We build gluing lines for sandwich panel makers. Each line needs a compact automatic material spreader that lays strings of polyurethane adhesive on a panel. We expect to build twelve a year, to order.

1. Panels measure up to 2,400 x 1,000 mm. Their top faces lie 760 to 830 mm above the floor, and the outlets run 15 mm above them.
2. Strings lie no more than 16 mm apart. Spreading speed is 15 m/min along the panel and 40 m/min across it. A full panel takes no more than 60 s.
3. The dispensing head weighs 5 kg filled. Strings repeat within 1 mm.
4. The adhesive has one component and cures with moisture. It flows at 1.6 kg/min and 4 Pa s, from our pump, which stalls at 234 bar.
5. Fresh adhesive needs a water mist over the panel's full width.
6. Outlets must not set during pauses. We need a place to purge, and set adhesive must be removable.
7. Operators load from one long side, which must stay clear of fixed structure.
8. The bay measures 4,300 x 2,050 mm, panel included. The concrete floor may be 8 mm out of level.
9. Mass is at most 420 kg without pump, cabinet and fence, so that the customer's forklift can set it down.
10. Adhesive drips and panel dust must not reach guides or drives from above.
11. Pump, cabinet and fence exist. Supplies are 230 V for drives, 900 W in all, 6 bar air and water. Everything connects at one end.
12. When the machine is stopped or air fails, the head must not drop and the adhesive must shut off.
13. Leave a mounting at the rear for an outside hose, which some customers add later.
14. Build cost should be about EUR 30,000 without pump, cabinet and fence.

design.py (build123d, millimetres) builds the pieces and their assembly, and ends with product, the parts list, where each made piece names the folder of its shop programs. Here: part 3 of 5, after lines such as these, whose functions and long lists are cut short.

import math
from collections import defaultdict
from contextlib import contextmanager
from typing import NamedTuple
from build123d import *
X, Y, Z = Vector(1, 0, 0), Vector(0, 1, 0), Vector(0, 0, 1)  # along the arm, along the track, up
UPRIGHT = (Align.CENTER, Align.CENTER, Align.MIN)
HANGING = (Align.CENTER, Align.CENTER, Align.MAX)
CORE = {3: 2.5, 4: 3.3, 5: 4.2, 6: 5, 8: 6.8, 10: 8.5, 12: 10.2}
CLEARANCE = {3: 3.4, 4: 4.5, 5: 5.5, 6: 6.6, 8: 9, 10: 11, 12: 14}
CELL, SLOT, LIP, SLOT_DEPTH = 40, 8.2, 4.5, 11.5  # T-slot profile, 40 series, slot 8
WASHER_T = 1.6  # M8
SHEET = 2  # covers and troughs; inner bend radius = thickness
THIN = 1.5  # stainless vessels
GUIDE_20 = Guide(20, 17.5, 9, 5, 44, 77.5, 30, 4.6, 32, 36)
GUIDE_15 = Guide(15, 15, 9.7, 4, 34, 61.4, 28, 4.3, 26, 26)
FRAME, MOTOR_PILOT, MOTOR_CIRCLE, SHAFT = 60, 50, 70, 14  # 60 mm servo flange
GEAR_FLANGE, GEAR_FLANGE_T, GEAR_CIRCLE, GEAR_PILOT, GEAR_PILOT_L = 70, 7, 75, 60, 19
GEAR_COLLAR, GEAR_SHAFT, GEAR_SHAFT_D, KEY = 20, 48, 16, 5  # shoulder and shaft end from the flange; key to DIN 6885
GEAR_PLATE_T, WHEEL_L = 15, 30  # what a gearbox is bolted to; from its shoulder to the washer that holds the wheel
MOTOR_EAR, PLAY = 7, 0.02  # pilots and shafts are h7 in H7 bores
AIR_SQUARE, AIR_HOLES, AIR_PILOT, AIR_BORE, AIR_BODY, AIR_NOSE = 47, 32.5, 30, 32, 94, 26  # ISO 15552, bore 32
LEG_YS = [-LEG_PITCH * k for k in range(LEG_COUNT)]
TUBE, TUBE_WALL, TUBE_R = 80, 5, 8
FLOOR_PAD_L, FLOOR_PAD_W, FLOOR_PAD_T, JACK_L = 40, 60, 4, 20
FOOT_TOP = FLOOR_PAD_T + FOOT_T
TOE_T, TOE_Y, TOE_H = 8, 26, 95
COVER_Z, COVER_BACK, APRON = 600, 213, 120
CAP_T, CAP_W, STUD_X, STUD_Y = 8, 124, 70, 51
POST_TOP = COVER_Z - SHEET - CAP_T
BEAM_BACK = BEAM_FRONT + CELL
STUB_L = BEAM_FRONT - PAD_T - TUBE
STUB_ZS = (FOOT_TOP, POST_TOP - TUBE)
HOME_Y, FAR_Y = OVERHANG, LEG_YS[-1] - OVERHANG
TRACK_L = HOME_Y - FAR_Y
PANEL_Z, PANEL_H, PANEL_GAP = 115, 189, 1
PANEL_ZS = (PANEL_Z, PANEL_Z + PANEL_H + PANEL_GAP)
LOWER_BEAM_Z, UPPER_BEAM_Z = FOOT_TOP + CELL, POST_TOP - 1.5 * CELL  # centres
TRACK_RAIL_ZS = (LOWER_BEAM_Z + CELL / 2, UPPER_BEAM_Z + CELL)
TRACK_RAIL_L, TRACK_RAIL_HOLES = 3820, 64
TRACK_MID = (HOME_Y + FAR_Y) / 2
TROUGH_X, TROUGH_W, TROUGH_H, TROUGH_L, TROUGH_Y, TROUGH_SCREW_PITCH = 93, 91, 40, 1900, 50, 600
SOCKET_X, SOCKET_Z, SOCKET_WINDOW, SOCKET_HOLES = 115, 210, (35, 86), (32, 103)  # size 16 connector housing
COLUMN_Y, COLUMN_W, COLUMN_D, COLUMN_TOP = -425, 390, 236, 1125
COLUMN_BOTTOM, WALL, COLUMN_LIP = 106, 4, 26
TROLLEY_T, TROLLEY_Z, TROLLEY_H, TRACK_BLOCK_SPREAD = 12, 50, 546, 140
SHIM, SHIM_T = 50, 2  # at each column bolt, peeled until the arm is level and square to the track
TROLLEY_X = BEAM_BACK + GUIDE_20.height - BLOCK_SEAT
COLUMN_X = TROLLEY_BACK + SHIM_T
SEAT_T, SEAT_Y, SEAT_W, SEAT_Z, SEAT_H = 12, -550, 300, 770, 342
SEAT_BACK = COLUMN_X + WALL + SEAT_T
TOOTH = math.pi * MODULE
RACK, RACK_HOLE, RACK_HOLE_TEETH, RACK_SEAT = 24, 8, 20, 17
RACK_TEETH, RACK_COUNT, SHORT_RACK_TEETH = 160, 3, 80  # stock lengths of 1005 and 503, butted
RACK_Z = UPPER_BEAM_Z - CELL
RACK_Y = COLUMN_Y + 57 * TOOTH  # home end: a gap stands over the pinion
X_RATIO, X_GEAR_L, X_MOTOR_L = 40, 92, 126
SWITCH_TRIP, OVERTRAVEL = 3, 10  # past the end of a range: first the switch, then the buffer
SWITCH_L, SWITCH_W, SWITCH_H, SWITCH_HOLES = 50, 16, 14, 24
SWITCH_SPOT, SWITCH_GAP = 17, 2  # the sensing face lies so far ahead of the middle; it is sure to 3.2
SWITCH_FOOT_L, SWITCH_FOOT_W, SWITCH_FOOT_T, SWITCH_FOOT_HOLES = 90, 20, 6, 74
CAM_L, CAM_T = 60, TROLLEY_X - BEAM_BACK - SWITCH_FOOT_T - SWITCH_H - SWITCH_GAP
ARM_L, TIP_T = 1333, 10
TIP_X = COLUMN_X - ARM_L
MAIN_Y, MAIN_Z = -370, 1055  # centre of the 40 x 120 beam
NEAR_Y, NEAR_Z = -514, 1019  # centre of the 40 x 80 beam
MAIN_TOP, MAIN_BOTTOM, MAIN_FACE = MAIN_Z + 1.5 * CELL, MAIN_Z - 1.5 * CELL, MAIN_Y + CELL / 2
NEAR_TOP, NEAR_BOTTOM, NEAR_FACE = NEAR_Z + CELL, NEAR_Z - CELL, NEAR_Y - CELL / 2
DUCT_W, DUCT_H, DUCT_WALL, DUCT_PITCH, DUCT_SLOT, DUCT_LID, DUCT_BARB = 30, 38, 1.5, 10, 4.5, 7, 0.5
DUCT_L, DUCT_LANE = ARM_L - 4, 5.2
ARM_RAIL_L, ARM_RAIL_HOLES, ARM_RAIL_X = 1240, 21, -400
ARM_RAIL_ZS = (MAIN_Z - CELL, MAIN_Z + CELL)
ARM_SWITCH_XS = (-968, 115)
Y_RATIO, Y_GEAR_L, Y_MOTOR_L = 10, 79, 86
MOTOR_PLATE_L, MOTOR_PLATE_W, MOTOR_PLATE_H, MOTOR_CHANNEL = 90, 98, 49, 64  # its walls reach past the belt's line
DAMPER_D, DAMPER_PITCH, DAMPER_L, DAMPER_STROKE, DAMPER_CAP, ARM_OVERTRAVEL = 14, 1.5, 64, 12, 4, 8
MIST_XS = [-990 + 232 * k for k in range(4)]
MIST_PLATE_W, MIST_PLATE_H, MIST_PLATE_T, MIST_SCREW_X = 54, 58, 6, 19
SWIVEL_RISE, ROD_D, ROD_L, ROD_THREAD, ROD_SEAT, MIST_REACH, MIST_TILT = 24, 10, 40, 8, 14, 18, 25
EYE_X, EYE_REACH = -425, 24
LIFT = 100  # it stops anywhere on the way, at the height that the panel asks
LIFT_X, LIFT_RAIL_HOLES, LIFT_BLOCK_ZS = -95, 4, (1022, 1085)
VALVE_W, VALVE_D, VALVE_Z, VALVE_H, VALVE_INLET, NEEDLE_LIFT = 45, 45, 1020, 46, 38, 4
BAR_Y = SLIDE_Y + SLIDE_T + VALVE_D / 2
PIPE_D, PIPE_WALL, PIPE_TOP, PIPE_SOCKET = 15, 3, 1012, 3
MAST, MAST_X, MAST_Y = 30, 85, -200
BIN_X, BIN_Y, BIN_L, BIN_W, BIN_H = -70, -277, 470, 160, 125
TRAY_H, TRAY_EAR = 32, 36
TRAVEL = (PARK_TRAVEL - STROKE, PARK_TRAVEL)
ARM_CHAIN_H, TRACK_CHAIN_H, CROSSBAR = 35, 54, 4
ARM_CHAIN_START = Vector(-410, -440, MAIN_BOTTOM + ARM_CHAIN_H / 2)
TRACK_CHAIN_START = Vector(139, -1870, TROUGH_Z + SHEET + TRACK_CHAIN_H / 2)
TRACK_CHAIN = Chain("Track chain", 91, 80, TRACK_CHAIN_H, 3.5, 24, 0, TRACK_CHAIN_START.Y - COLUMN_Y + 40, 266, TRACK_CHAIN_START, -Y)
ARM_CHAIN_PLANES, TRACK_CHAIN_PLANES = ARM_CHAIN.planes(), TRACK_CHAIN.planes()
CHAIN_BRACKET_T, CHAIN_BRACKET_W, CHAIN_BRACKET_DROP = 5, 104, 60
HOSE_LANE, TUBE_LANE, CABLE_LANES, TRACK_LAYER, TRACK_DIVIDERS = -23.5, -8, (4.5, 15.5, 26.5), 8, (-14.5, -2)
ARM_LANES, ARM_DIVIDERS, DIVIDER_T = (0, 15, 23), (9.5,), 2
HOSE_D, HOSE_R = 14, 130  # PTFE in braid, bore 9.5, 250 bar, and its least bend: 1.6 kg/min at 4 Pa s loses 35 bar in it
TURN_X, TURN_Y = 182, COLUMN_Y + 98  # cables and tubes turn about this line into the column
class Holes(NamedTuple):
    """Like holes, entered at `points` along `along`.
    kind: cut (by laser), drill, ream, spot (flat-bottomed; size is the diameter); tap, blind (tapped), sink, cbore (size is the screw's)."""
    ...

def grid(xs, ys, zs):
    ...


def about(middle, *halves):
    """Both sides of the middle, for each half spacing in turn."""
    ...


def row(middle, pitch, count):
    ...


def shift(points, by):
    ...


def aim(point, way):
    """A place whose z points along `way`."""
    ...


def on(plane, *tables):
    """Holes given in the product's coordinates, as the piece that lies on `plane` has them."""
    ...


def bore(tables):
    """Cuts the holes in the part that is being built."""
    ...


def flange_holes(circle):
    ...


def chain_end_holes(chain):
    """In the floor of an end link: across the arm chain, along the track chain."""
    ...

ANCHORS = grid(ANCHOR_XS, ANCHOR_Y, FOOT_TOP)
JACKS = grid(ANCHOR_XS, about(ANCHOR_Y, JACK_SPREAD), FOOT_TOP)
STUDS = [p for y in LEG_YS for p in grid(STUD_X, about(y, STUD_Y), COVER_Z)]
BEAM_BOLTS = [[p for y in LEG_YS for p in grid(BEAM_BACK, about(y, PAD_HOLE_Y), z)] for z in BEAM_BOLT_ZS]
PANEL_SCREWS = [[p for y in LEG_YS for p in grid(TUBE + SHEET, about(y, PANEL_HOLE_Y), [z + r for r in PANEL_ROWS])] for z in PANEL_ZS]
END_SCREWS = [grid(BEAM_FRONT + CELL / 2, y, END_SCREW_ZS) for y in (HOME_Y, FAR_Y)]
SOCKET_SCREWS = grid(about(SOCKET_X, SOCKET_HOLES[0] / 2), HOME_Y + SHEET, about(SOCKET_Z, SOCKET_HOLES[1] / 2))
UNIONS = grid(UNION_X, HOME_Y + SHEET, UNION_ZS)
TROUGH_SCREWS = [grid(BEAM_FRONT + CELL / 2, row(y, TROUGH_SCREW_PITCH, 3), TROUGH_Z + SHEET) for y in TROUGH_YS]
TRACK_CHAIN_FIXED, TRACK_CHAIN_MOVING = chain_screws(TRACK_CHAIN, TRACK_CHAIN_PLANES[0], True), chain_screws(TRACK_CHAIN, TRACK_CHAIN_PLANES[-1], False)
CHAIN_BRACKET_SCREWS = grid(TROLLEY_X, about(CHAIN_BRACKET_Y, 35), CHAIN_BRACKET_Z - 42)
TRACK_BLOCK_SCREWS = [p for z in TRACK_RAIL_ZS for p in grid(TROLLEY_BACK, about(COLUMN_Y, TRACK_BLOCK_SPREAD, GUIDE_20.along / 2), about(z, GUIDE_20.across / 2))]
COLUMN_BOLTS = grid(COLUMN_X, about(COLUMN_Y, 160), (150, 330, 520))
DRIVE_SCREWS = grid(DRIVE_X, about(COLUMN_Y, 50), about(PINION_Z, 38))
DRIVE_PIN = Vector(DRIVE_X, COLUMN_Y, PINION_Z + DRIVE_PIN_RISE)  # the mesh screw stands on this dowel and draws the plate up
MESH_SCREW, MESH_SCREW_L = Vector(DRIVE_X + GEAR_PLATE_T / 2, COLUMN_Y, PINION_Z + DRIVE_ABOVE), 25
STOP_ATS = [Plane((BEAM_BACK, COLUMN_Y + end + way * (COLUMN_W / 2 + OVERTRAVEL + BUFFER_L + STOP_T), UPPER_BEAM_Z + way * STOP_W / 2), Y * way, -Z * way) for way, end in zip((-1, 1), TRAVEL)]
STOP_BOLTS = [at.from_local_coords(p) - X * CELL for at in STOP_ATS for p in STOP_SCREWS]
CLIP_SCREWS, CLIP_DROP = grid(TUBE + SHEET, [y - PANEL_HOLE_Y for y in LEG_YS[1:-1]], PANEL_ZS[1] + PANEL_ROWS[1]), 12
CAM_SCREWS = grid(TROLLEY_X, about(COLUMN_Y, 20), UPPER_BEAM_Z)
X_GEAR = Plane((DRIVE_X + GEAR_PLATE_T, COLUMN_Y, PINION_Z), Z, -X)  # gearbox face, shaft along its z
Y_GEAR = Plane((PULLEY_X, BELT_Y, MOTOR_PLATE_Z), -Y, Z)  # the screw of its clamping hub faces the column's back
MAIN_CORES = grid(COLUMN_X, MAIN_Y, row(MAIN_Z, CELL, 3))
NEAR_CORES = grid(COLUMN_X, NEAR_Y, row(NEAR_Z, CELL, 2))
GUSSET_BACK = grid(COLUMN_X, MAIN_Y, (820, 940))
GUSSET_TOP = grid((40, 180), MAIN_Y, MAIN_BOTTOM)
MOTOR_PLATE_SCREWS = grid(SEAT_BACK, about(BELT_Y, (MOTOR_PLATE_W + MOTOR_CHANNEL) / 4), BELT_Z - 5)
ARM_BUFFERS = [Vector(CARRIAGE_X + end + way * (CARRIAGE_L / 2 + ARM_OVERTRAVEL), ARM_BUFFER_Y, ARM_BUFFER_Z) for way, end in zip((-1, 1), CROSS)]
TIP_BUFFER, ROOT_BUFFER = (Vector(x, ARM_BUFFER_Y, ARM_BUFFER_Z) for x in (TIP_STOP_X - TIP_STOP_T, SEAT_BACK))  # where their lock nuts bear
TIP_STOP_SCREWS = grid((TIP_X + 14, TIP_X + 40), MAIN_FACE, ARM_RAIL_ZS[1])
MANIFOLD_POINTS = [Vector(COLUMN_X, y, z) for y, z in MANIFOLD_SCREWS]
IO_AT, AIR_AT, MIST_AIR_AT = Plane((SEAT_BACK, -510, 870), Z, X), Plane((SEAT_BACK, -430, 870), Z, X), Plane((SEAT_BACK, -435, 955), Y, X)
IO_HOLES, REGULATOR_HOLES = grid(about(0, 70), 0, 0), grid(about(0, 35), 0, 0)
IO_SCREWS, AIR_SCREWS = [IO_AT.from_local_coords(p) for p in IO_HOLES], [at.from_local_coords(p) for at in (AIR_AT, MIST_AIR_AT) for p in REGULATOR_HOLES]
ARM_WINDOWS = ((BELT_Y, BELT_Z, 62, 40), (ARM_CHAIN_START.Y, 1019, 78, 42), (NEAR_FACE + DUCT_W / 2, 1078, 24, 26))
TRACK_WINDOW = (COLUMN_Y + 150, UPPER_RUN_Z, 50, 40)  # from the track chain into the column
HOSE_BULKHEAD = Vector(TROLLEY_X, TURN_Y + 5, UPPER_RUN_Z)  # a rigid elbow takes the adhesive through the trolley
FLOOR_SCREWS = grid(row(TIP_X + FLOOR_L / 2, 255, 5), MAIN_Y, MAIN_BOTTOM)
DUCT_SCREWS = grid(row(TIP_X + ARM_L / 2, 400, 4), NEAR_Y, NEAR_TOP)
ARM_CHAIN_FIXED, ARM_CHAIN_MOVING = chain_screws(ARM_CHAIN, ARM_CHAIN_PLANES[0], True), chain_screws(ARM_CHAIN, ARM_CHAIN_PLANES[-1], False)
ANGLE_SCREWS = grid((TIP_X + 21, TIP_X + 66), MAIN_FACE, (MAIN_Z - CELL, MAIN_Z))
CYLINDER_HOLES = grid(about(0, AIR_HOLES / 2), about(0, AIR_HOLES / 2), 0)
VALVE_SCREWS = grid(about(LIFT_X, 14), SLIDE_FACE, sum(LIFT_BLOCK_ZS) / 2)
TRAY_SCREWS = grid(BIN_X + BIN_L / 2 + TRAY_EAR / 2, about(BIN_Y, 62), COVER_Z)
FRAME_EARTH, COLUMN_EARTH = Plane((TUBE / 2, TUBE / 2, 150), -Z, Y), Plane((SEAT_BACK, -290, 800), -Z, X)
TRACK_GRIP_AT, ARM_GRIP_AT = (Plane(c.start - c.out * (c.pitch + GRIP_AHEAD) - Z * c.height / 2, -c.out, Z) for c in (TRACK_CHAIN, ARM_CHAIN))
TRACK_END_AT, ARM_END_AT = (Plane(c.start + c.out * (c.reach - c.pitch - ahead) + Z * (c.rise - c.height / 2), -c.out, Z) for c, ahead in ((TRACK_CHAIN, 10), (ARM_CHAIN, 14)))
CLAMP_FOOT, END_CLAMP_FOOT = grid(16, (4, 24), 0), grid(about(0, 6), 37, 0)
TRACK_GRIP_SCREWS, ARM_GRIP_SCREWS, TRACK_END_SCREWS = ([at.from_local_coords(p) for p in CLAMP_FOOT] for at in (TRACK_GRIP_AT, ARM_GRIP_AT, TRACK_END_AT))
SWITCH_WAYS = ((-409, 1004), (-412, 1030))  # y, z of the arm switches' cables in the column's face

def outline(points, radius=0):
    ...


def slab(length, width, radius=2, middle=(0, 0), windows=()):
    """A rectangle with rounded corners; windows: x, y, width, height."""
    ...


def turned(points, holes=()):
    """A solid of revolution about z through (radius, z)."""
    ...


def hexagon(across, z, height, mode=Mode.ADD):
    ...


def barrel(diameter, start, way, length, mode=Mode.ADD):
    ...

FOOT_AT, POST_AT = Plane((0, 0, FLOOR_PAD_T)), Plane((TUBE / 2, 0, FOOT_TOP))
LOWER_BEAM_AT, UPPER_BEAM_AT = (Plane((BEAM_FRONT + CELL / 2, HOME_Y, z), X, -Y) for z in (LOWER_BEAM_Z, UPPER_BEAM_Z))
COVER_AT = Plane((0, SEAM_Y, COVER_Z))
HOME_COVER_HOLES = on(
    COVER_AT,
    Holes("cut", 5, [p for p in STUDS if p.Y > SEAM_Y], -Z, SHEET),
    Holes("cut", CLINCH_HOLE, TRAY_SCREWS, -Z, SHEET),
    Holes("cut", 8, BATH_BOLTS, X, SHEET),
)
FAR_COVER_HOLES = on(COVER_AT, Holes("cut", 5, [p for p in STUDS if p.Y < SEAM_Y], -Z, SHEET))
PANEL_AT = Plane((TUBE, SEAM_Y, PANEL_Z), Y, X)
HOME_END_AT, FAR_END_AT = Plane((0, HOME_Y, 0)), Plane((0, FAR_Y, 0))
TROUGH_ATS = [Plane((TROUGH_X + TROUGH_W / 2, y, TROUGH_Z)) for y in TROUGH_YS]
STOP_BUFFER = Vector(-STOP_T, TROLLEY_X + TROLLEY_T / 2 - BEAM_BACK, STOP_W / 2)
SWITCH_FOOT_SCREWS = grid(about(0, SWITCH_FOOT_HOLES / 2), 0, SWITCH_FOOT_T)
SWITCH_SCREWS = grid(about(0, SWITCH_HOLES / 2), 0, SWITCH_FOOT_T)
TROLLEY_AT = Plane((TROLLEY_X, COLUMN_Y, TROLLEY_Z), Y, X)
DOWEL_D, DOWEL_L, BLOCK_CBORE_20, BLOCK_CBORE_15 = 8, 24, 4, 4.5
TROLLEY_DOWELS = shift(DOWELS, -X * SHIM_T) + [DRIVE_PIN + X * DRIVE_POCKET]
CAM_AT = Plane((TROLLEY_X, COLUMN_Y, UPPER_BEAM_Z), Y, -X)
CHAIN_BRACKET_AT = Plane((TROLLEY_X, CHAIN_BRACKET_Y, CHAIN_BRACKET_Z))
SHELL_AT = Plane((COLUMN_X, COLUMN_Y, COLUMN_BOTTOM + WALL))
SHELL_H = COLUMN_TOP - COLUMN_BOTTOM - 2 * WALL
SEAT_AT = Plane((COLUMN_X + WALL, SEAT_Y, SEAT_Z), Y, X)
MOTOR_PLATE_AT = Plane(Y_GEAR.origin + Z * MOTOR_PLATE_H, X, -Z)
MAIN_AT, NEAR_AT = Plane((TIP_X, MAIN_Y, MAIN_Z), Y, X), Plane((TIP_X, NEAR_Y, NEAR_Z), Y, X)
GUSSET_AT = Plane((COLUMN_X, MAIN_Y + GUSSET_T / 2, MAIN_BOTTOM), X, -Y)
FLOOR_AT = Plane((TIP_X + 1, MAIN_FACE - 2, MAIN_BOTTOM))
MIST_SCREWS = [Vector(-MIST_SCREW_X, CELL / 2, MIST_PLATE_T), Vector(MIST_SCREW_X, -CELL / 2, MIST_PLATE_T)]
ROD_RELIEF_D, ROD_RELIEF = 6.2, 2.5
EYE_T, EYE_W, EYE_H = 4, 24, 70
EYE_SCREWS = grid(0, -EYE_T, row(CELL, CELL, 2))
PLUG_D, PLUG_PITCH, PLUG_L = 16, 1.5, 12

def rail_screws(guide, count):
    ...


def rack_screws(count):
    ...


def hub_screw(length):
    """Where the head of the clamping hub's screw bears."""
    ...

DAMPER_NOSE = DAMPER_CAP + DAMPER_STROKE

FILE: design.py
def make_arm_buffer():
    """The face of its cap is z = 0; the threaded body lies below."""
    r, cap, rod, end = DAMPER_D / 2, 5.5, 2.5, -DAMPER_NOSE - DAMPER_L
    with BuildPart() as damper:
        revolve(Plane.XZ * outline([(0, end), (r, end), (r, -DAMPER_NOSE), (rod, -DAMPER_NOSE), (rod, -DAMPER_CAP), (cap, -DAMPER_CAP), (cap, 0), (0, 0)]), Axis.Z)
        hexagon(5, end, 4, Mode.SUBTRACT)
    return damper.part


SWITCH_SEAT = 8


def make_limit_switch():
    with BuildPart() as switch:
        Box(SWITCH_L, SWITCH_W, SWITCH_H, align=UPRIGHT)
        chamfer(switch.edges().group_by(Axis.Z)[-1], 2)
        bore([Holes("cbore", 3, shift(SWITCH_SCREWS, Z * (SWITCH_H - SWITCH_FOOT_T)), -Z, SWITCH_H, SWITCH_H - SWITCH_SEAT)])
    return switch.part


def chain_link(chain, floor=0):
    """Eyes at the origin, pins one pitch along x.
    floor: 1 is the fixed end, screwed down on the loop's outer side; -1 the moving end, on its inner side."""
    p, h, side, cheek, pin = chain.pitch, chain.height, chain.width / 2, 3.9, 10
    bar_l = min(p / 4, p - h - 1)
    with BuildPart() as link:
        with BuildSketch(Plane.XZ.offset(-side)):
            Rectangle(p - h / 2 - 0.5 if floor >= 0 else p, h, align=(Align.MIN, Align.CENTER))
            Circle(h / 2)
            Circle(pin / 2 + 0.1, mode=Mode.SUBTRACT)
        extrude(amount=cheek)
        with BuildSketch(Plane.XZ.offset(cheek + 0.2 - side)):
            with Locations((p, 0)):
                Rectangle(p - h / 2 - 0.5, h, align=(Align.MAX, Align.CENTER))
                if floor >= 0:
                    Circle(h / 2)
        extrude(amount=cheek)
        with Locations((p / 2, side - cheek - 0.1, 0)):
            Box(p - h - 1, 2 * cheek, h)
        if floor >= 0:
            barrel(pin, Vector(p, side - cheek - 0.2, 0), Y, cheek)
        mirror(about=Plane.XZ)
        if floor:
            holes = [Vector(q.X if floor < 0 else p - q.X, q.Y, floor * h / 2) for q in chain_end_holes(chain)]
            ends = min(q.X for q in holes) - 6, max(q.X for q in holes) + 6
            with Locations((sum(ends) / 2, 0, floor * (h - CROSSBAR) / 2)):
                Box(ends[1] - ends[0], chain.width - (2 * cheek if floor < 0 else 0), CROSSBAR)
            bore([Holes("drill", CLEARANCE[5], holes, -Z * floor, CROSSBAR)])
        else:
            with Locations(*[(p / 2, 0, z) for z in about(0, (h - CROSSBAR) / 2 - chain.recess)]):
                Box(bar_l, chain.width - 2 * cheek, CROSSBAR)
            with Locations(*grid(p / 2, TRACK_DIVIDERS if chain is TRACK_CHAIN else ARM_DIVIDERS, 0)):
                Box(bar_l, DIVIDER_T, h - CROSSBAR - 2 * chain.recess)
            if chain is TRACK_CHAIN:
                with Locations((p / 2, TRACK_DIVIDERS[0], 0)):
                    Box(bar_l, side - cheek - TRACK_DIVIDERS[0], DIVIDER_T, align=(Align.CENTER, Align.MIN, Align.CENTER))
    return link.part


# Across, outward and diameter of each line in a chain's section
TRACK_WAYS = [(HOSE_LANE, 0, HOSE_D)] + [(y, z, d) for y, pair in zip((TUBE_LANE, *CABLE_LANES), ((8, 8), (7, 9), (7, 9), (7, 5))) for z, d in zip(about(0, TRACK_LAYER), pair)]
ARM_WAYS = [(y, 0, d) for y, d in zip(ARM_LANES, (HOSE_D, 6, 6))]
DUCT_WAYS = [(y, z, 3 if 8 <= 4 * j + k < 12 else 4) for j, z in enumerate(row(0, DUCT_LANE, 4)) for k, y in enumerate(row(0, DUCT_LANE, 4))][:13]


def cable_clamp(chain, ways, outward=-1):
    """Stands on z = 0; its foot points away from the chain, along +x. The loop's outer side is below it, or with outward = 1 above."""
    with BuildPart() as clamp:
        Box(16, chain.width - 4, chain.height / 2 + 18, align=UPRIGHT)
        Box(24, chain.width - 4, CROSSBAR, align=(Align.MIN, Align.CENTER, Align.MIN))
        for y, z, d in ways:
            barrel(d, Vector(-8, y, chain.height / 2 + outward * z), X, 16, Mode.SUBTRACT)
        bore([Holes("drill", CLEARANCE[5], CLAMP_FOOT, Z, CROSSBAR)])
    return clamp.part


def make_arm_end_clamp():
    """Grips air tube and cable beside the hose elbow; its foot points to +y."""
    length, near, far = 24, ARM_LANES[1] - 5, ARM_LANES[2] + 5
    corner = (Align.CENTER, Align.MIN, Align.MIN)
    with BuildPart() as clamp:
        with Locations((0, near, 0)):
            Box(length, far - near, ARM_CHAIN_H / 2 + 8, align=corner)
            Box(length, END_CLAMP_FOOT[0].Y + 7 - near, CROSSBAR, align=corner)
        for y, _, d in ARM_WAYS[1:]:
            barrel(d, Vector(-length / 2, y, ARM_CHAIN_H / 2), X, length, Mode.SUBTRACT)
        bore([Holes("drill", CLEARANCE[5], END_CLAMP_FOOT, Z, CROSSBAR)])
    return clamp.part


def grommet(window, wall, ways):
    """Slit rubber insert; its flange lies on z = 0, its bead springs out behind the wall."""
    w, h = window[2:]
    with BuildPart() as insert:
        extrude(slab(w + 8, h + 8, 9), 3)
        extrude(slab(w, h, 5), -wall)
        extrude(Plane.XY.offset(-wall) * slab(w + 1.6, h + 1.6, 5.8), -1.5)
        with BuildSketch():
            for x, y, d in ways:
                with Locations((x, y)):
                    Circle(d / 2)
        extrude(amount=2 * wall, both=True, mode=Mode.SUBTRACT)
    return insert.part


def turn_radius(lane):
    """Of a line in this lane, on its way from the track chain into the column."""
    return TURN_X - TRACK_CHAIN_START.X + lane


def make_track_grommet():
    return grommet(TRACK_WINDOW, TROLLEY_T + SHIM_T + WALL, [(TURN_Y + turn_radius(y) - TRACK_WINDOW[0], z, d) for y, z, d in TRACK_WAYS[1:]])


def make_arm_grommet():
    y0, z0 = ARM_WINDOWS[1][:2]
    return grommet(ARM_WINDOWS[1], WALL + SEAT_T, [(y, ARM_CHAIN_START.Z - z0, d) for y, _, d in ARM_WAYS] + [(y - y0, z - z0, 4) for y, z in SWITCH_WAYS])


def make_duct_grommet():
    return grommet(ARM_WINDOWS[2], WALL + SEAT_T, DUCT_WAYS)


CLIP_TAB = 1


def make_cable_clip():
    eye = Vector(-5, -CLIP_DROP, 3)
    with BuildPart() as clip:
        extrude(slab(10, CLIP_DROP + 6, 1, (0, 3 - CLIP_DROP / 2)), CLIP_TAB)
        barrel(5.8, eye, X, 10)
        barrel(4, eye, X, 10, Mode.SUBTRACT)
        Hole(CLEARANCE[5] / 2)
    return clip.part


LUG_T, LUG_END = 1, Vector(20, 0, 3.5)


def make_earth_lug():
    with BuildPart() as lug:
        with BuildSketch():
            Circle(6)
            Rectangle(LUG_END.X, 5, align=(Align.MIN, Align.CENTER))
            Circle(2.65, mode=Mode.SUBTRACT)
        extrude(amount=LUG_T)
        barrel(6, LUG_END, -X, 10)
    return lug.part


def make_duct():
    """Slotted wiring duct; its floor's middle is the origin."""
    with BuildPart() as duct:
        Box(DUCT_L, DUCT_W - 2, DUCT_H - DUCT_WALL, align=UPRIGHT)
        with Locations((0, 0, DUCT_WALL)):
            Box(ARM_L, DUCT_W - 2 - 2 * DUCT_WALL, DUCT_H, align=UPRIGHT, mode=Mode.SUBTRACT)
        with Locations(*grid(row(0, DUCT_PITCH, DUCT_L // DUCT_PITCH - 1), 0, 8)):
            Box(DUCT_SLOT, DUCT_W, DUCT_H, align=UPRIGHT, mode=Mode.SUBTRACT)
        with Locations(*grid(0, about(0, DUCT_W / 2 - 1), DUCT_H - DUCT_LID)):
            Box(ARM_L, 2 * DUCT_BARB, DUCT_WALL, align=UPRIGHT, mode=Mode.SUBTRACT)
        bore([Holes("drill", CLEARANCE[5], shift(DUCT_SCREWS, -DUCT_ORIGIN), Z, DUCT_WALL)])
    return duct.part


DUCT_ORIGIN = Vector(TIP_X + ARM_L / 2, NEAR_FACE + DUCT_W / 2, NEAR_TOP)


def make_duct_lid():
    with BuildPart() as lid:
        Box(DUCT_L, DUCT_W, DUCT_LID, align=HANGING)
        with Locations((0, 0, -DUCT_WALL)):
            Box(ARM_L, DUCT_W - 2, DUCT_LID - 2 * DUCT_WALL, align=HANGING, mode=Mode.SUBTRACT)
            Box(ARM_L, DUCT_W - 2 - 2 * DUCT_BARB, DUCT_LID, align=HANGING, mode=Mode.SUBTRACT)
    return lid.part


def make_brush_strip():
    """Clips on the cover's rear edge, which is the origin; the bristles reach toward the column."""
    jaw, reach = 8, COLUMN_X - COVER_BACK - 1
    corners = [(-jaw, 0), (0, 0), (0, -SHEET), (-jaw, -SHEET), (-jaw, -SHEET - 1), (reach, -SHEET - 1), (reach, 3), (1, 3), (-jaw, 1.5)]
    with BuildPart() as strip:
        extrude(Plane.XZ * outline(corners), TRACK_L / 2, both=True)
    return strip.part


SOCKET_T, SOCKET_H = 5, 29


def make_base_connector():
    """Flanged housing with four modules (X motor, encoders, Y motor, 24 V and bus) and two locking pins."""
    with BuildPart() as housing:
        extrude(slab(43, 113, 4), SOCKET_T)
        extrude(slab(43, 93, 4), SOCKET_H)
        extrude(slab(SOCKET_WINDOW[0] - 1, SOCKET_WINDOW[1] - 6), -14)
        extrude(Plane.XY.offset(SOCKET_H) * slab(35, 85), -10, mode=Mode.SUBTRACT)
        with Locations((0, 0, SOCKET_H - 10)), GridLocations(0, 15, 1, 4):
            Box(30, 13, 8, align=UPRIGHT)
        for way in (X, -X):
            barrel(6, way * 21 + Z * 20, way, 5)
        bore([Holes("drill", CLEARANCE[4], grid(about(0, SOCKET_HOLES[0] / 2), about(0, SOCKET_HOLES[1] / 2), 0), Z, SOCKET_T)])
    return housing.part


def make_bulkhead_union():
    with BuildPart() as union:
        hexagon(19, 0, 7)
        barrel(14, Z * 7, Z, 14)
        barrel(16, Vector(), -Z, 20)
        Hole(5)
    return union.part


BULKHEAD_L, BULKHEAD_REACH, BULKHEAD_NIPPLE = 25, TROLLEY_X - TRACK_CHAIN_START.X + HOSE_LANE, 28


def make_bulkhead_elbow():
    """Its hexagon lies on z = 0, the thread below it; the hose from the chain meets it along x."""
    corner = Z * BULKHEAD_REACH
    with BuildPart() as elbow:
        barrel(16, Vector(), -Z, BULKHEAD_L)
        hexagon(19, 0, 7)
        barrel(16, Vector(), Z, BULKHEAD_REACH)
        with Locations(corner):
            Box(18, 18, 18)
        barrel(17, corner, X, BULKHEAD_NIPPLE)
        barrel(9, corner + Z * 2, -Z, BULKHEAD_REACH + BULKHEAD_L + 2, Mode.SUBTRACT)
        barrel(9.5, corner - X * 5, X, BULKHEAD_NIPPLE + 5, Mode.SUBTRACT)
    return elbow.part


def ported_block(length, width, height, ports, holes):
    """A block on z = 0 with a row of sockets or push-in ports on top."""
    with BuildPart() as block:
        extrude(slab(length, width, 3), height)
        with Locations(*[(x, y, height) for x, y in ports]):
            Cylinder(6, 10, align=UPRIGHT)
        bore(holes)
    return block.part


IO_H, AIR_H, MANIFOLD_H, SOLENOID_H = 26, 26, 25, 21
IO_PORTS = [(x, y) for x in row(0, 22, 5) for y in about(0, 14)]
AIR_PORTS = [(x, y) for x in row(0, 18, 3) for y in about(0, 10)]
MANIFOLD_AT = Plane((COLUMN_X + WALL, -590, 1048), Z, X)
MANIFOLD_PORTS = [(x, 0) for x in row(-6, 22, 5)]
MANIFOLD_THREADS = on(MANIFOLD_AT, Holes("tap", 5, shift(MANIFOLD_POINTS, X * WALL), X, 10))
SOLENOID_HOLES = [Holes("drill", CLEARANCE[4], grid(about(0, 20), 0, 0), Z, SOLENOID_H)]


def make_io_block():
    return ported_block(160, 56, IO_H, IO_PORTS, [Holes("drill", CLEARANCE[5], IO_HOLES, Z, IO_H)])


def regulator(ports):
    """Its knob stands in the last place of the row of ports."""
    with BuildPart() as block:
        add(ported_block(86, 40, AIR_H, AIR_PORTS[:ports], [Holes("drill", CLEARANCE[5], REGULATOR_HOLES, Z, AIR_H)]))
        barrel(16, Vector(*AIR_PORTS[-1], AIR_H), Z, 20)
    return block.part


def make_water_manifold():
    return ported_block(130, 34, MANIFOLD_H, MANIFOLD_PORTS, MANIFOLD_THREADS)


def make_head_valve_block():
    """A 5/3 valve for the lift and a 3/2 for the adhesive valve; the silencer hangs below."""
    with BuildPart() as block:
        add(ported_block(60, 28, SOLENOID_H, [(0, 0)], SOLENOID_HOLES))
        barrel(9, Vector(-30, 0, SOLENOID_H / 2), -X, 32)
    return block.part


CYLINDER_L, CYLINDER_END, PISTON_T, ROD_THREAD_L = AIR_BODY + LIFT, 26, 42, 22
CYLINDER_PORTS = [Vector(AIR_SQUARE / 2, 0, z) for z in (14, CYLINDER_L - 14)]
CYLINDER_THREADS = [Holes("tap", 6, CYLINDER_HOLES, Z, 16), Holes("tap", 9.7, CYLINDER_PORTS, -X, 8, pitch=0.907)]  # ports G1/8
GROOVE, LIFT_SENSOR_L, LIFT_SENSOR_H = 5, LIFT + 20, 9


def make_cylinder_barrel():
    """Stands on its rod end; the rod points to -z."""
    with BuildPart() as cylinder:
        extrude(slab(AIR_SQUARE - 2, AIR_SQUARE - 2, 6), CYLINDER_L)
        for z in (0, CYLINDER_L - CYLINDER_END):
            extrude(Plane.XY.offset(z) * slab(AIR_SQUARE, AIR_SQUARE, 4), CYLINDER_END)
        with Locations((0, 0, CYLINDER_END)), PolarLocations(AIR_SQUARE / 2 - 3, 4):
            Box(GROOVE, GROOVE, CYLINDER_L - 2 * CYLINDER_END, align=UPRIGHT, mode=Mode.SUBTRACT)
        Cylinder((AIR_PILOT - 0.1) / 2, 18, align=HANGING)  # d11
        barrel(AIR_BORE, Z * CYLINDER_END, Z, PISTON_T + LIFT, Mode.SUBTRACT)
        barrel(12.05, Z * CYLINDER_END, -Z, 2 * CYLINDER_END, Mode.SUBTRACT)
        bore(CYLINDER_THREADS)
    return cylinder.part


def make_cylinder_rod():
    piston, end = CYLINDER_END + LIFT, -AIR_NOSE - ROD_THREAD_L
    r = AIR_BORE / 2 - 0.03
    return turned([(0, end), (5, end), (5, -AIR_NOSE), (6, -AIR_NOSE), (6, piston), (r, piston), (r, piston + PISTON_T), (0, piston + PISTON_T)])


def make_lift_sensor():
    """Reads the piston's magnet over the whole stroke; its tongue lies in a groove of the barrel."""
    with BuildPart() as sensor:
        Box(GROOVE, GROOVE, LIFT_SENSOR_L)
        with Locations((0, GROOVE / 2, 0)):
            Box(14, LIFT_SENSOR_H, LIFT_SENSOR_L, align=(Align.CENTER, Align.MIN, Align.CENTER))
    return sensor.part


def make_flow_control():
    with BuildPart() as control:
        barrel(9.7, Vector(), -Z, 6)
        hexagon(13, 0, 5)
        barrel(13, Z * 5, Z, 15)
        barrel(6, Z * 20, Z, 6)
        barrel(11, Z * 13, X, 20)
    return control.part


ACTUATOR_D, ACTUATOR_Z, ACTUATOR_H, OUTLET_L, INLET_TOP = 44, 52, 44, 15, 88
# At 234 bar the adhesive lifts the needle with 294 N at most. The spring holds it shut with 360 N, and 420 N when open;
# 6 bar under the piston give 673 N.
NEEDLE_D, NEEDLE_THROAT, NEEDLE_SEAT, NEEDLE_PISTON_D, NEEDLE_PISTON_Z, NEEDLE_PISTON_T = 4, 3, 8, 38, 63, 8

AIR_ROOM, SPRING_ROOM = 5, 20
VALVE_AIR, VALVE_AIR_H = Vector(ACTUATOR_D / 2 + 10, 0, NEEDLE_PISTON_Z - AIR_ROOM / 2), 24


def make_adhesive_valve():
    """Air-operated needle valve; outlet 15L (M22 x 1.5) below, inlet elbow at one side, air elbow at the other.
    The air enters under the piston; the spring's room above it is vented."""
    inlet, outlet = Vector(-VALVE_INLET, 0, 16), PIPE_TOP - VALVE_Z
    with BuildPart() as valve:
        extrude(slab(VALVE_W, VALVE_D), VALVE_H)
        barrel(26, Z * VALVE_H, Z, ACTUATOR_Z - VALVE_H)
        barrel(ACTUATOR_D, Z * ACTUATOR_Z, Z, ACTUATOR_H)
        barrel(22, Vector(), -Z, OUTLET_L)
        barrel(17, inlet, X, VALVE_INLET)
        with Locations(inlet):
            Sphere(10)
        barrel(15, inlet, Z, INLET_TOP - inlet.Z)
        barrel(10, VALVE_AIR, -X, VALVE_AIR.X)
        barrel(13, VALVE_AIR - Z * 6.5, Z, VALVE_AIR_H + 6.5)
        barrel(PIPE_D, Z * outlet, -Z, OUTLET_L, Mode.SUBTRACT)
        barrel(PIPE_D - 2 * PIPE_WALL, Z * outlet, Z, NEEDLE_SEAT - NEEDLE_THROAT - outlet, Mode.SUBTRACT)
        barrel(NEEDLE_THROAT, Z * outlet, Z, NEEDLE_SEAT - outlet, Mode.SUBTRACT)
        barrel(NEEDLE_D + 10, Z * NEEDLE_SEAT, Z, 14, Mode.SUBTRACT)
        barrel(NEEDLE_D + 0.04, Z * NEEDLE_SEAT, Z, NEEDLE_PISTON_Z, Mode.SUBTRACT)
        barrel(NEEDLE_PISTON_D + 0.04, Z * (NEEDLE_PISTON_Z - AIR_ROOM), Z, AIR_ROOM + NEEDLE_PISTON_T + NEEDLE_LIFT, Mode.SUBTRACT)
        barrel(NEEDLE_PISTON_D - 6, Z * (NEEDLE_PISTON_Z + NEEDLE_PISTON_T), Z, SPRING_ROOM, Mode.SUBTRACT)
        barrel(3, Z * NEEDLE_PISTON_Z, Z, ACTUATOR_H, Mode.SUBTRACT)
        barrel(4, VALVE_AIR, -X, VALVE_AIR.X, Mode.SUBTRACT)
        barrel(5, VALVE_AIR - Z * 3, Z, 2 * VALVE_AIR_H, Mode.SUBTRACT)
        barrel(7, inlet, X, VALVE_INLET, Mode.SUBTRACT)
        barrel(7, inlet - Z * 2, Z, INLET_TOP, Mode.SUBTRACT)
        bore([Holes("drill", CLEARANCE[5], shift(VALVE_SCREWS, -Vector(LIFT_X, BAR_Y, VALVE_Z)), Y, VALVE_D)])
    return valve.part


def make_valve_needle():
    """Shut on its seat."""
    r, piston, top = NEEDLE_D / 2, NEEDLE_PISTON_D / 2, NEEDLE_PISTON_Z + NEEDLE_PISTON_T
    return turned([(0, NEEDLE_SEAT), (r, NEEDLE_SEAT), (r, NEEDLE_PISTON_Z), (piston, NEEDLE_PISTON_Z), (piston, top), (0, top)])


UNION_L, UNION_LIP = 18, 6


def make_union_nut():
    """With its cutting ring."""
    with BuildPart() as nut:
        hexagon(27, 0, UNION_L)
        barrel(22, Z * UNION_LIP, Z, UNION_L, Mode.SUBTRACT)
        Hole(PIPE_D / 2)
    return nut.part


def make_screw_plug():
    with BuildPart() as plug:
        barrel(PLUG_D, Vector(), -Z, PLUG_L)
        barrel(21, Vector(), Z, 3)
        hexagon(8, 3, -7.5, Mode.SUBTRACT)
    return plug.part


ELBOW_STUD, ELBOW_PORT, ELBOW_H = 12, 17, 60


def make_hose_elbow():
    with BuildPart() as elbow:
        barrel(8, Vector(), -Z, ELBOW_STUD)
        extrude(slab(18, 18), 27)
        barrel(17, Z * ELBOW_PORT, -X, 16)
        hexagon(17, 27, 12)
        barrel(13, Z * 39, Z, ELBOW_H - 39)
        barrel(7, Z * ELBOW_PORT + X * 2, -X, 20, Mode.SUBTRACT)
        barrel(7, Z * (ELBOW_PORT - 2), Z, ELBOW_H, Mode.SUBTRACT)
    return elbow.part


def make_boom_cap():
    with BuildPart() as cap:
        extrude(slab(MAST, MAST), 3)
        barrel(CORE[8] * MAST / CELL + 0.04, Vector(), -Z, 8)
    return cap.part


SWIVEL_D, SWIVEL_W = 38, 30
SWIVEL_THREADS = [Holes("tap", 6, [Vector()], Z, 12), Holes("tap", 6, [Vector(-SWIVEL_W / 2, 0, SWIVEL_RISE)], X, (SWIVEL_W - ROD_D) / 2 + 1)]


def make_swivel_clamp():
    with BuildPart() as clamp:
        barrel(SWIVEL_D, Vector(-SWIVEL_W / 2, 0, SWIVEL_RISE), X, SWIVEL_W)
        fillet(clamp.edges().filter_by(GeomType.CIRCLE), 5)
        barrel(SWIVEL_W - 2, Vector(), Z, SWIVEL_RISE / 2)
        barrel(18, Z * SWIVEL_RISE, Z, SWIVEL_D / 2 + 4)
        barrel(ROD_D + 0.05, Z * ROD_SEAT, Z, SWIVEL_D, Mode.SUBTRACT)
        bore(SWIVEL_THREADS)
    return clamp.part


# The mist valve's own frame: the rod comes in along +z, the nozzle points down and outward.
MIST_BODY = Plane((0, 0, MIST_REACH), X, (0, math.cos(math.radians(MIST_TILT)), -math.sin(math.radians(MIST_TILT))))
MIST_W, MIST_H, COIL_D, COIL_L = 22, 36, 26, 24
MIST_OUTLET = MIST_BODY.origin - MIST_BODY.z_dir * MIST_H / 2
MIST_PORTS = [MIST_BODY.from_local_coords((0, y, MIST_H / 2)) for y in about(0, 5.5)]
MIST_COIL = MIST_BODY.from_local_coords((MIST_W / 2, 0, -4))
MIST_THREADS = [
    Holes("tap", 8, [Vector()], Z, ROD_RELIEF + ROD_THREAD + 1),
    Holes("tap", 9.7, [MIST_OUTLET], MIST_BODY.z_dir, 8, pitch=0.907),  # G1/8
    Holes("tap", 5, MIST_PORTS, -MIST_BODY.z_dir, 6),
]


def make_mist_valve():
    with BuildPart() as valve:
        with Locations(MIST_BODY.location):
            Box(MIST_W, MIST_W, MIST_H)
        barrel(15, Vector(), Z, MIST_REACH)
        barrel(9, MIST_COIL, X, COIL_L)
        barrel(13, MIST_COIL + X * COIL_L, X, 4)
        bore(MIST_THREADS)
    return valve.part


def make_mist_coil():
    with BuildPart() as coil:
        Cylinder(COIL_D / 2, COIL_L, align=UPRIGHT)
        with Locations((COIL_D / 2, 0, COIL_L / 2)):
            Box(12, 14, 16)
        Hole(4.5)
    return coil.part


def make_mist_nozzle():
    with BuildPart() as nozzle:
        barrel(9.7, Vector(), -Z, 7)
        hexagon(16, 0, 9)
        barrel(12, Z * 9, Z, 9)
        hexagon(15, 18, 9)
        with Locations((0, 0, 27)):
            Cone(5, 3, 5, align=UPRIGHT)
        Hole(0.5)
    return nozzle.part


FITTING_H = 16


def make_tube_fitting():
    with BuildPart() as fitting:
        barrel(5, Vector(), -Z, 4.5)
        hexagon(8, 0, 5)
        barrel(9, Z * 5, Z, FITTING_H - 5)
        barrel(4, Z * 6, Z, FITTING_H, Mode.SUBTRACT)
        Hole(1.25)
    return fitting.part


EYE_L, EYE_BELOW = 60, 14


def make_panel_sensor():
    return turned([(0, -EYE_BELOW), (6, -EYE_BELOW), (6, EYE_L - EYE_BELOW - 10), (4, EYE_L - EYE_BELOW - 8), (4, EYE_L - EYE_BELOW), (0, EYE_L - EYE_BELOW)])


CORNER_T = 6


def make_corner_bracket():
    """Its legs lie along +x and +z."""
    with BuildPart() as bracket:
        extrude(Plane.XZ * outline([(0, 0), (CELL - 2, 0), (CELL - 2, CORNER_T), (CORNER_T, CELL - 2), (0, CELL - 2)]), 18, both=True)
        with Locations((CORNER_T, 0, CORNER_T)):
            Box(CELL, 28, CELL, align=(Align.MIN, Align.CENTER, Align.MIN), mode=Mode.SUBTRACT)
        bore([Holes("drill", CLEARANCE[8], [X * CELL / 2], Z, CORNER_T), Holes("drill", CLEARANCE[8], [Z * CELL / 2], X, CORNER_T)])
    return bracket.part


def make_bin_liner():
    """A film bag that lines the bin and hangs in folds over its rim."""
    film, folds, hem = 0.4, (13, 5), TRAY_H + 2

    def ring(grow, z, wave):
        a, b = BIN_L / 2 + grow, BIN_W / 2 + grow
        corners, points = [Vector(-a, -b), Vector(a, -b), Vector(a, b), Vector(-a, b)], []
        for side, (p, q) in enumerate(zip(corners, corners[1:] + corners[:1])):
            count, out = folds[side % 2] * 2, (q - p).normalized().cross(Z)
            points += [p + (q - p) * (k / count) + out * wave * (k % 2) * (1 + k % 3) / 3 for k in range(count)]
        return Plane.XY.offset(z) * outline(points)

    with BuildPart() as bag:
        loft([ring(0.2 + film, hem, 9), ring(0.2 + film, BIN_H + film, 1)], ruled=True)
        loft([ring(0.2, hem, 9), ring(0.2, BIN_H, 1)], ruled=True, mode=Mode.SUBTRACT)
        extrude(Plane.XY.offset(THIN) * slab(BIN_L - 4 * THIN, BIN_W - 4 * THIN - 1, 6), BIN_H - THIN + film)
        extrude(Plane.XY.offset(THIN + film) * slab(BIN_L - 4 * THIN - 2 * film, BIN_W - 4 * THIN - 1 - 2 * film, 6), BIN_H, mode=Mode.SUBTRACT)
    return bag.part


# ================================================================ where every copy stands, in the order of assembly
PLACES, BODIES, JOINS = defaultdict(list), defaultdict(list), []
STEPS, MOVING = [[]], ["frame"]


def place(name, spots):
    names = []
    for spot in spots if isinstance(spots, list) else [spots]:
        PLACES[name].append(spot.location if isinstance(spot, Plane) else spot)
        names.append(f"{name}-{len(PLACES[name])}")
    BODIES[MOVING[-1]] += names
    return names


def bring(names, way=None, travel=100):
    """One step. way: where they come from, several moves from their place outward, or how they are laid in place."""
    how = {"in_place": way} if isinstance(way, str) else {"path": way} if isinstance(way, list) else {"from": way, "travel": travel} if way else {}
    STEPS[-1].append({"put": names, **how})
    return names


def put(name, spots, way=None, travel=100):
    return bring(place(name, spots), way, travel)


def screw_in(kind, size, length, points, along, depth=5):
    return put(f"{kind} screw M{size}x{length}", [aim(p, -along) for p in points], -along, length + depth)


def stack(name, points, way, travel=25):
    """Nuts and washers that stand on these points."""
    return put(name, [aim(p, way) for p in points], way, travel)


def slot_nuts(size, points, face, slot, travel):
    return put(f"Slot nut M{size}", [Plane(p, slot, face) for p in points], slot, travel)


def join(how, firsts, seconds):
    JOINS.extend([a, b, how] for a in firsts for b in seconds)


def world(plane, points):
    return [plane.from_local_coords(p) for p in points]


@contextmanager
def body(name):
    MOVING.append(name)
    yield
    MOVING.pop()


@contextmanager
def aside(name, way=None, travel=100):
    """What is put inside is built on the bench and brought in as one."""
    STEPS.append([])
    yield
    steps = STEPS.pop()
    STEPS[-1].append({"group": name, "steps": steps})
    bring(["@" + name], way, travel)


def fit_rail(name, guide, count, at):
    put(name, at, at.z_dir, 40)
    screw_in("Cap", guide.screw, 16 if name == "Lift rail" else 20, world(at, rail_screws(guide, count)), -at.z_dir)


def fit_switch(at):
    put("Switch foot", at, at.z_dir, 20)
    screw_in("Button", 5, 16, world(at, SWITCH_FOOT_SCREWS), -at.z_dir)
    put("Limit switch", at.offset(SWITCH_FOOT_T), at.z_dir, 20)
    screw_in("Cap", 3, 12, world(at.offset(SWITCH_SEAT), SWITCH_SCREWS), -at.z_dir)


def fit_gearbox(axis, at, wheel):
    """The gearbox on its pilot; the keyed wheel is drawn against the shaft's collar."""
    unit = place(f"{axis} gearbox", at)
    with body(f"{axis} rotor"):
        unit += place(f"{axis} gearbox input", at)
    with body(f"{axis} wheel"):
        unit += place(f"{axis} gearbox output", at)
    bring(unit, -at.z_dir, 50)
    screw_in("Cap", 5, 30, world(at.offset(GEAR_PLATE_T), flange_holes(GEAR_CIRCLE)), -at.z_dir)
    for corner in world(at, flange_holes(GEAR_CIRCLE)):
        put("Nut M5", aim(corner - at.z_dir * GEAR_FLANGE_T, -at.z_dir), [-at.z_dir * 15, corner - at.origin])
    with body(f"{axis} wheel"):
        put("Key", at, at.x_dir, 10)
        put(wheel, at.offset(GEAR_COLLAR), at.z_dir, 40)
        end = at.origin + at.z_dir * (GEAR_COLLAR + WHEEL_L)
        stack("Shaft washer", [end], at.z_dir)
        screw_in("Cap", 5, 16, [end + at.z_dir * 2], -at.z_dir)


def fit_motor(axis, at):
    unit = place(f"{axis} motor", at)
    with body(f"{axis} rotor"):
        unit += place(f"{axis} motor rotor", at)
    bring(unit, -at.z_dir, 40)
    join("clamp", [f"{axis} gearbox input-1"], unit[1:])
    screw_in("Cap", 5, 20, world(at.offset(-MOTOR_EAR), flange_holes(MOTOR_CIRCLE)), at.z_dir)
    with body(f"{axis} rotor"):
        screw_in("Cap", 4, 12, world(at, [hub_screw(0)]), -at.y_dir, FRAME / 2)


def fit_on_sheet(name, at, points, length, under):
    """A chain's end link or a cable clamp, bolted through its floor."""
    put(name, at, Z, 60)
    screw_in("Button", 5, length, shift(points, Z * CROSSBAR), -Z)
    stack("Nut M5", shift(points, -Z * under), -Z)


def fit_damper(cap, seat, back):
    put("Arm buffer", aim(cap, -back), back, DAMPER_NOSE + DAMPER_L)
    stack("Buffer nut", [seat], back, DAMPER_L)


def fit_earth(at):
    put("Earth lug", at, at.z_dir, 10)
    screw_in("Button", 5, 8, [at.offset(LUG_T).origin], -at.z_dir)


def link_bodies(chain):
    return [f"{chain.name.lower()} {k + 1}" for k in range(chain.links)]


def lay_chain(chain, planes):
    for name, at in zip(link_bodies(chain), planes[1:]):
        with body(name):
            put(f"{chain.name} link", at, "threaded")


# ---- legs and track
FLOOR_POINTS = [p + Y * y for y in LEG_YS for p in ANCHORS]
put("Floor pad", [Pos(p - Z * FOOT_TOP) for p in FLOOR_POINTS])
for leg, leg_y in enumerate(LEG_YS):
    with aside(f"leg {leg + 1}", Z, 700):
        foot = put("Foot", Pos(0, leg_y, 0) * FOOT_AT.location)
        # Both pads are faced and tapped on this frame, while no foot stands in the cutter's way.
        with aside(f"leg frame {leg + 1}", Z):
            post, stubs = put("Post" if leg else "Home post", Pos(0, leg_y, 0) * POST_AT.location), []
            for z in STUB_ZS:
                stubs += put("Stub", Plane((TUBE, leg_y, z + TUBE / 2), Y, X), X)
                join("weld", stubs[-1:], post + put("Pad", Plane((TUBE + STUB_L, leg_y, z + TUBE / 2), Y, X), X))
        join("weld", post + stubs[:1], foot)
        join("weld", put("Toe gusset", Plane((0, leg_y + TOE_Y + TOE_T, FOOT_TOP), X, -Y), -X), post + foot)
        join("weld", put("Cap plate", Pos(0, leg_y, POST_TOP), Z), post + stubs[1:])
        put("Levelling screw", [Pos(p.X, leg_y + p.Y, FLOOR_PAD_T + JACK_L) for p in JACKS], Z, 30)
for name in ("Home panel", "Far panel"):
    put(name, [Pos(0, 0, z - PANEL_Z) * PANEL_AT.location for z in PANEL_ZS], X, 250)
put("Cable clip", [Plane(p, Y, X) for p in CLIP_SCREWS], X, 10)
screw_in("Button", 5, 8, [p + X * CLIP_TAB * (p in CLIP_SCREWS) for p in PANEL_SCREWS[0] + PANEL_SCREWS[1]], -X)
fit_earth(FRAME_EARTH)

TRACK_RAIL_ATS = [Plane((BEAM_BACK, TRACK_MID, z), Y, X) for z in TRACK_RAIL_ZS]
TRACK_SWITCH_ATS = [Plane((BEAM_BACK, COLUMN_Y + end + way * (CAM_L / 2 + SWITCH_TRIP + SWITCH_SPOT), UPPER_BEAM_Z), Y * way, X) for way, end in zip((-1, 1), TRAVEL)]
RACK_ATS = [Plane((BEAM_BACK, RACK_Y - k * RACK_TEETH * TOOTH, RACK_Z), -Y, X) for k in range(RACK_COUNT + 1)]
RACK_SCREWS = [p for at, count in zip(RACK_ATS, [RACK_TEETH] * RACK_COUNT + [SHORT_RACK_TEETH]) for p in world(at, rack_screws(count))]
with aside("lower beam", [X * 40, Z * 10, X * 160]):
    put("Lower beam", LOWER_BEAM_AT)
    put("Track nut strip", TRACK_RAIL_ATS[0].offset(-LIP), Y, TRACK_L)
    for screws, way in zip(TROUGH_SCREWS, (Y, -Y)):
        slot_nuts(5, shift(screws, -Z * SHEET), Z, way, TROUGH_L)
screw_in("Cap", 8, 40, shift(BEAM_BOLTS[0], -X * SLOT_DEPTH), -X)
put("Trough", TROUGH_ATS[1], X, 200)
with aside("home trough", [Z * 70, X * 200]):
    put("Trough", TROUGH_ATS[0])
    fit_on_sheet("Track chain fixed end", TRACK_CHAIN_PLANES[0], TRACK_CHAIN_FIXED, 12, SHEET)
    fit_on_sheet("Track cable clamp", TRACK_GRIP_AT, TRACK_GRIP_SCREWS, 12, SHEET)
screw_in("Button", 5, 12, TROUGH_SCREWS[0] + TROUGH_SCREWS[1], -Z)
with aside("upper beam", X, 200):
    put("Upper beam", UPPER_BEAM_AT)
    put("Track nut strip", TRACK_RAIL_ATS[1].offset(-LIP), Y, TRACK_L)
    slot_nuts(6, shift(RACK_SCREWS, -X * RACK_SEAT), X, Y, TRACK_L)
    for switch_at in TRACK_SWITCH_ATS:
        slot_nuts(5, world(switch_at.offset(-SWITCH_FOOT_T), SWITCH_FOOT_SCREWS), X, switch_at.x_dir, 450)
screw_in("Cap", 8, 40, shift(BEAM_BOLTS[1], -X * SLOT_DEPTH), -X)
stack("Floor anchor", shift(FLOOR_POINTS, -Z * FOOT_TOP), Z, 40)
stack("Washer M12", FLOOR_POINTS, Z)
stack("Nut M12", shift(FLOOR_POINTS, Z * 2.5), Z)
# The upper rail is the datum, set to a straight edge. A dial gauge on its blocks then sets the lower rail and the racks,
# screw by screw, and a piece of rack held in the teeth sets each butt.
for rail_at in TRACK_RAIL_ATS[::-1]:
    fit_rail("Track rail", GUIDE_20, TRACK_RAIL_HOLES, rail_at)
    with body("column"):
        put("Track block", [Plane((BEAM_BACK, y, rail_at.origin.Z), Y, X) for y in about(COLUMN_Y, TRACK_BLOCK_SPREAD)], Y, 700)
for name, rack_at in zip(["Rack"] * RACK_COUNT + ["Short rack"], RACK_ATS):
    put(name, rack_at, X, 40)
screw_in("Cap", 6, 25, RACK_SCREWS, -X)
for switch_at in TRACK_SWITCH_ATS:
    fit_switch(switch_at)

# ---- trolley and column
with body("column"):
    with aside("trolley", X, 250):
        trolley = put("Trolley", TROLLEY_AT)
        join("press", stack("Dowel", shift(TROLLEY_DOWELS, -X * TROLLEY_T), X), trolley)
        put("Limit cam", CAM_AT, -X, 20)
        screw_in("Countersunk", 4, 16, shift(CAM_SCREWS, -X * CAM_T), X)
        put("Chain bracket", CHAIN_BRACKET_AT, -X, 20)
        screw_in("Cap", 6, 16, shift(CHAIN_BRACKET_SCREWS, -X * CHAIN_BRACKET_T), X)
        fit_on_sheet("Track chain moving end", TRACK_CHAIN_PLANES[-1], TRACK_CHAIN_MOVING, 16, CHAIN_BRACKET_T)
        fit_on_sheet("Track end clamp", TRACK_END_AT, TRACK_END_SCREWS, 16, CHAIN_BRACKET_T)
        put("Bulkhead elbow", Plane(HOSE_BULKHEAD, -Y, -X), -X, 40)
        stack("Union lock nut", [HOSE_BULKHEAD + X * TROLLEY_T], X)
    screw_in("Cap", 5, 12, shift(TRACK_BLOCK_SCREWS, -X * BLOCK_CBORE_20), -X)
lay_chain(TRACK_CHAIN, TRACK_CHAIN_PLANES)
put("End stop", STOP_ATS, X, 60)
screw_in("Cap", 8, 40, shift(STOP_BOLTS, X * SLOT_DEPTH), X)
for stop_at in STOP_ATS:
    stack("Track buffer", world(stop_at, [STOP_BUFFER]), -stop_at.x_dir)
with aside("home end cover", Y, 60):
    put("Home end cover", HOME_END_AT)
    put("Base connector", Plane((SOCKET_X, HOME_Y + SHEET, SOCKET_Z), X, Y), Y, 30)
    screw_in("Button", 4, 12, shift(SOCKET_SCREWS, Y * SOCKET_T), -Y)
    stack("Nut M4", shift(SOCKET_SCREWS, -Y * SHEET), -Y)
    stack("Bulkhead union", UNIONS, Y, 30)
    stack("Union lock nut", shift(UNIONS, -Y * SHEET), -Y, 30)
put("Far end cover", FAR_END_AT, -Y, 60)
for screws, way in zip(END_SCREWS, (Y, -Y)):
    screw_in("Button", 8, 20, shift(screws, way * SHEET), -way)
covers = []
for name, holes in (("Home cover", HOME_COVER_HOLES), ("Far cover", FAR_COVER_HOLES)):
    with aside(name.lower(), Z, 150):
        covers += put(name, COVER_AT)
        join("press", put("Flush stud", [aim(p, -Z) for p in world(COVER_AT, holes[0].points)], Z, 25), covers[-1:])
        if name == "Home cover":
            join("press", stack("Clinch nut", shift(TRAY_SCREWS, -Z * SHEET), -Z), covers)
stack("Washer M5", shift(STUDS, -Z * (SHEET + CAP_T)), -Z, 15)
stack("Nut M5", shift(STUDS, -Z * (SHEET + CAP_T + 1)), -Z, 15)
join("clamp", put("Brush strip", Pos(COVER_BACK, TRACK_MID, COVER_Z), X, 60), covers)

with body("column"):
    with aside("column", X, 200):
        shell = put("Column shell", SHELL_AT)
        join("weld", put("Arm seat", SEAT_AT, Z, 400), shell)
        join("weld", put("Column lid", SHELL_AT.offset(SHELL_H), Z, 30) + put("Column lid", SHELL_AT.offset(-WALL), -Z, 30), shell)
    for way in (Y, -Y):
        put("Column shim", [Plane(p - X * SHIM_T, way, X) for p in COLUMN_BOLTS if (p.Y - COLUMN_Y) * way.Y > 0], way, 70)
    stack("Washer M8", shift(COLUMN_BOLTS, X * WALL), X)
    screw_in("Cap", 8, 20, shift(COLUMN_BOLTS, X * (WALL + WASHER_T)), -X)
    join("snap", put("Track grommet", Plane((COLUMN_X + WALL, *TRACK_WINDOW[:2]), Y, X), X, 30), trolley)
    join("snap", put("Arm grommet", Plane((SEAT_BACK, *ARM_WINDOWS[1][:2]), Y, X), X, 30), shell)
    join("snap", put("Duct grommet", Plane((SEAT_BACK, *ARM_WINDOWS[2][:2]), Y, X), X, 30), shell)
    fit_earth(COLUMN_EARTH)
    X_MOTOR, Y_MOTOR = X_GEAR.offset(-X_GEAR_L), Y_GEAR.offset(-Y_GEAR_L)
    with aside("X drive", X, 290):
        put("Drive plate", X_GEAR)
        fit_gearbox("X", X_GEAR, "Pinion")
        fit_motor("X", X_MOTOR)
        with aside("mesh screw", Z, 30):
            put("Mesh screw", Pos(MESH_SCREW.X, MESH_SCREW.Y, DRIVE_PIN.Z + DOWEL_D / 2 + MESH_SCREW_L))
            put("Nut M6", Pos(MESH_SCREW), -Z, 25)
    stack("Washer M8", shift(DRIVE_SCREWS, X * GEAR_PLATE_T), X)
    screw_in("Cap", 8, 25, shift(DRIVE_SCREWS, X * (GEAR_PLATE_T + WASHER_T)), -X)
    with aside("Y drive", [X * 30, -Y * 20, X * 230]):
        put("Motor plate", MOTOR_PLATE_AT)
        fit_gearbox("Y", Y_GEAR, "Pulley")
        fit_motor("Y", Y_MOTOR)
    put("Cap screw M8x100", [aim(p + X * MOTOR_PLATE_L, X) for p in MOTOR_PLATE_SCREWS], [X * 105, -Y * 10, X * 140])
    fit_damper(ARM_BUFFERS[1], ROOT_BUFFER, X)
    put("Water manifold", MANIFOLD_AT, [X * 60, Y * 60, X * 220])
    screw_in("Button", 5, 12, MANIFOLD_POINTS, X)
    put("IO block", IO_AT, X, 250)
    put("Air valve", AIR_AT, X, 250)
    put("Mist regulator", MIST_AIR_AT, X, 250)
    screw_in("Cap", 5, 35, shift(IO_SCREWS, X * IO_H) + shift(AIR_SCREWS, X * AIR_H), -X)

    # ---- arm
    ARM_RAIL_ATS = [Plane((ARM_RAIL_X, MAIN_FACE, z), X, Y) for z in ARM_RAIL_ZS]
    ARM_SWITCH_ATS = [Plane((x, MAIN_Y, MAIN_TOP)) for x in ARM_SWITCH_XS]
    with aside("main beam", -X, 100):
        put("Main beam", MAIN_AT)
        put("Arm nut strip", [at.offset(-LIP) for at in ARM_RAIL_ATS], -X, ARM_L)
        slot_nuts(8, ANGLE_SCREWS + TIP_STOP_SCREWS, Y, -X, 100)
        slot_nuts(5, FLOOR_SCREWS, -Z, -X, ARM_L)
        slot_nuts(5, [p for at in ARM_SWITCH_ATS for p in world(at.offset(-SWITCH_FOOT_T), SWITCH_FOOT_SCREWS)], Z, -X, ARM_L)
        put("Arm gusset", GUSSET_AT, -Z, 30)
        screw_in("Cap", 8, 130, shift(GUSSET_TOP, Z * (3 * CELL - SLOT_DEPTH)), -Z)
        for rail_at in ARM_RAIL_ATS:
            fit_rail("Arm rail", GUIDE_15, ARM_RAIL_HOLES, rail_at)
        for switch_at in ARM_SWITCH_ATS:
            fit_switch(switch_at)
    screw_in("Cap", 8, 35, shift(MAIN_CORES + GUSSET_BACK, X * (WALL + SEAT_T)), -X)
    MIST_ATS = [Plane((x, NEAR_FACE, NEAR_Z), X, -Y) for x in MIST_XS]
    EYE_AT = Plane((EYE_X, NEAR_FACE, NEAR_BOTTOM))
    with aside("near beam", -Y, 100):
        put("Near beam", NEAR_AT)
        slot_nuts(5, DUCT_SCREWS, Z, -X, ARM_L)
        slot_nuts(5, [p for at in MIST_ATS for p in world(at.offset(-MIST_PLATE_T), MIST_SCREWS)] + shift(world(EYE_AT, EYE_SCREWS), Y * EYE_T), -Y, -X, ARM_L)
    screw_in("Cap", 8, 35, shift(NEAR_CORES, X * (WALL + SEAT_T)), -X)
    with aside("chain floor", -Z, 100):
        put("Chain floor", FLOOR_AT)
        fit_on_sheet("Arm chain fixed end", ARM_CHAIN_PLANES[0], ARM_CHAIN_FIXED, 12, SHEET)
        fit_on_sheet("Arm cable clamp", ARM_GRIP_AT, ARM_GRIP_SCREWS, 12, SHEET)
    screw_in("Button", 5, 12, shift(FLOOR_SCREWS, -Z * SHEET), Z)
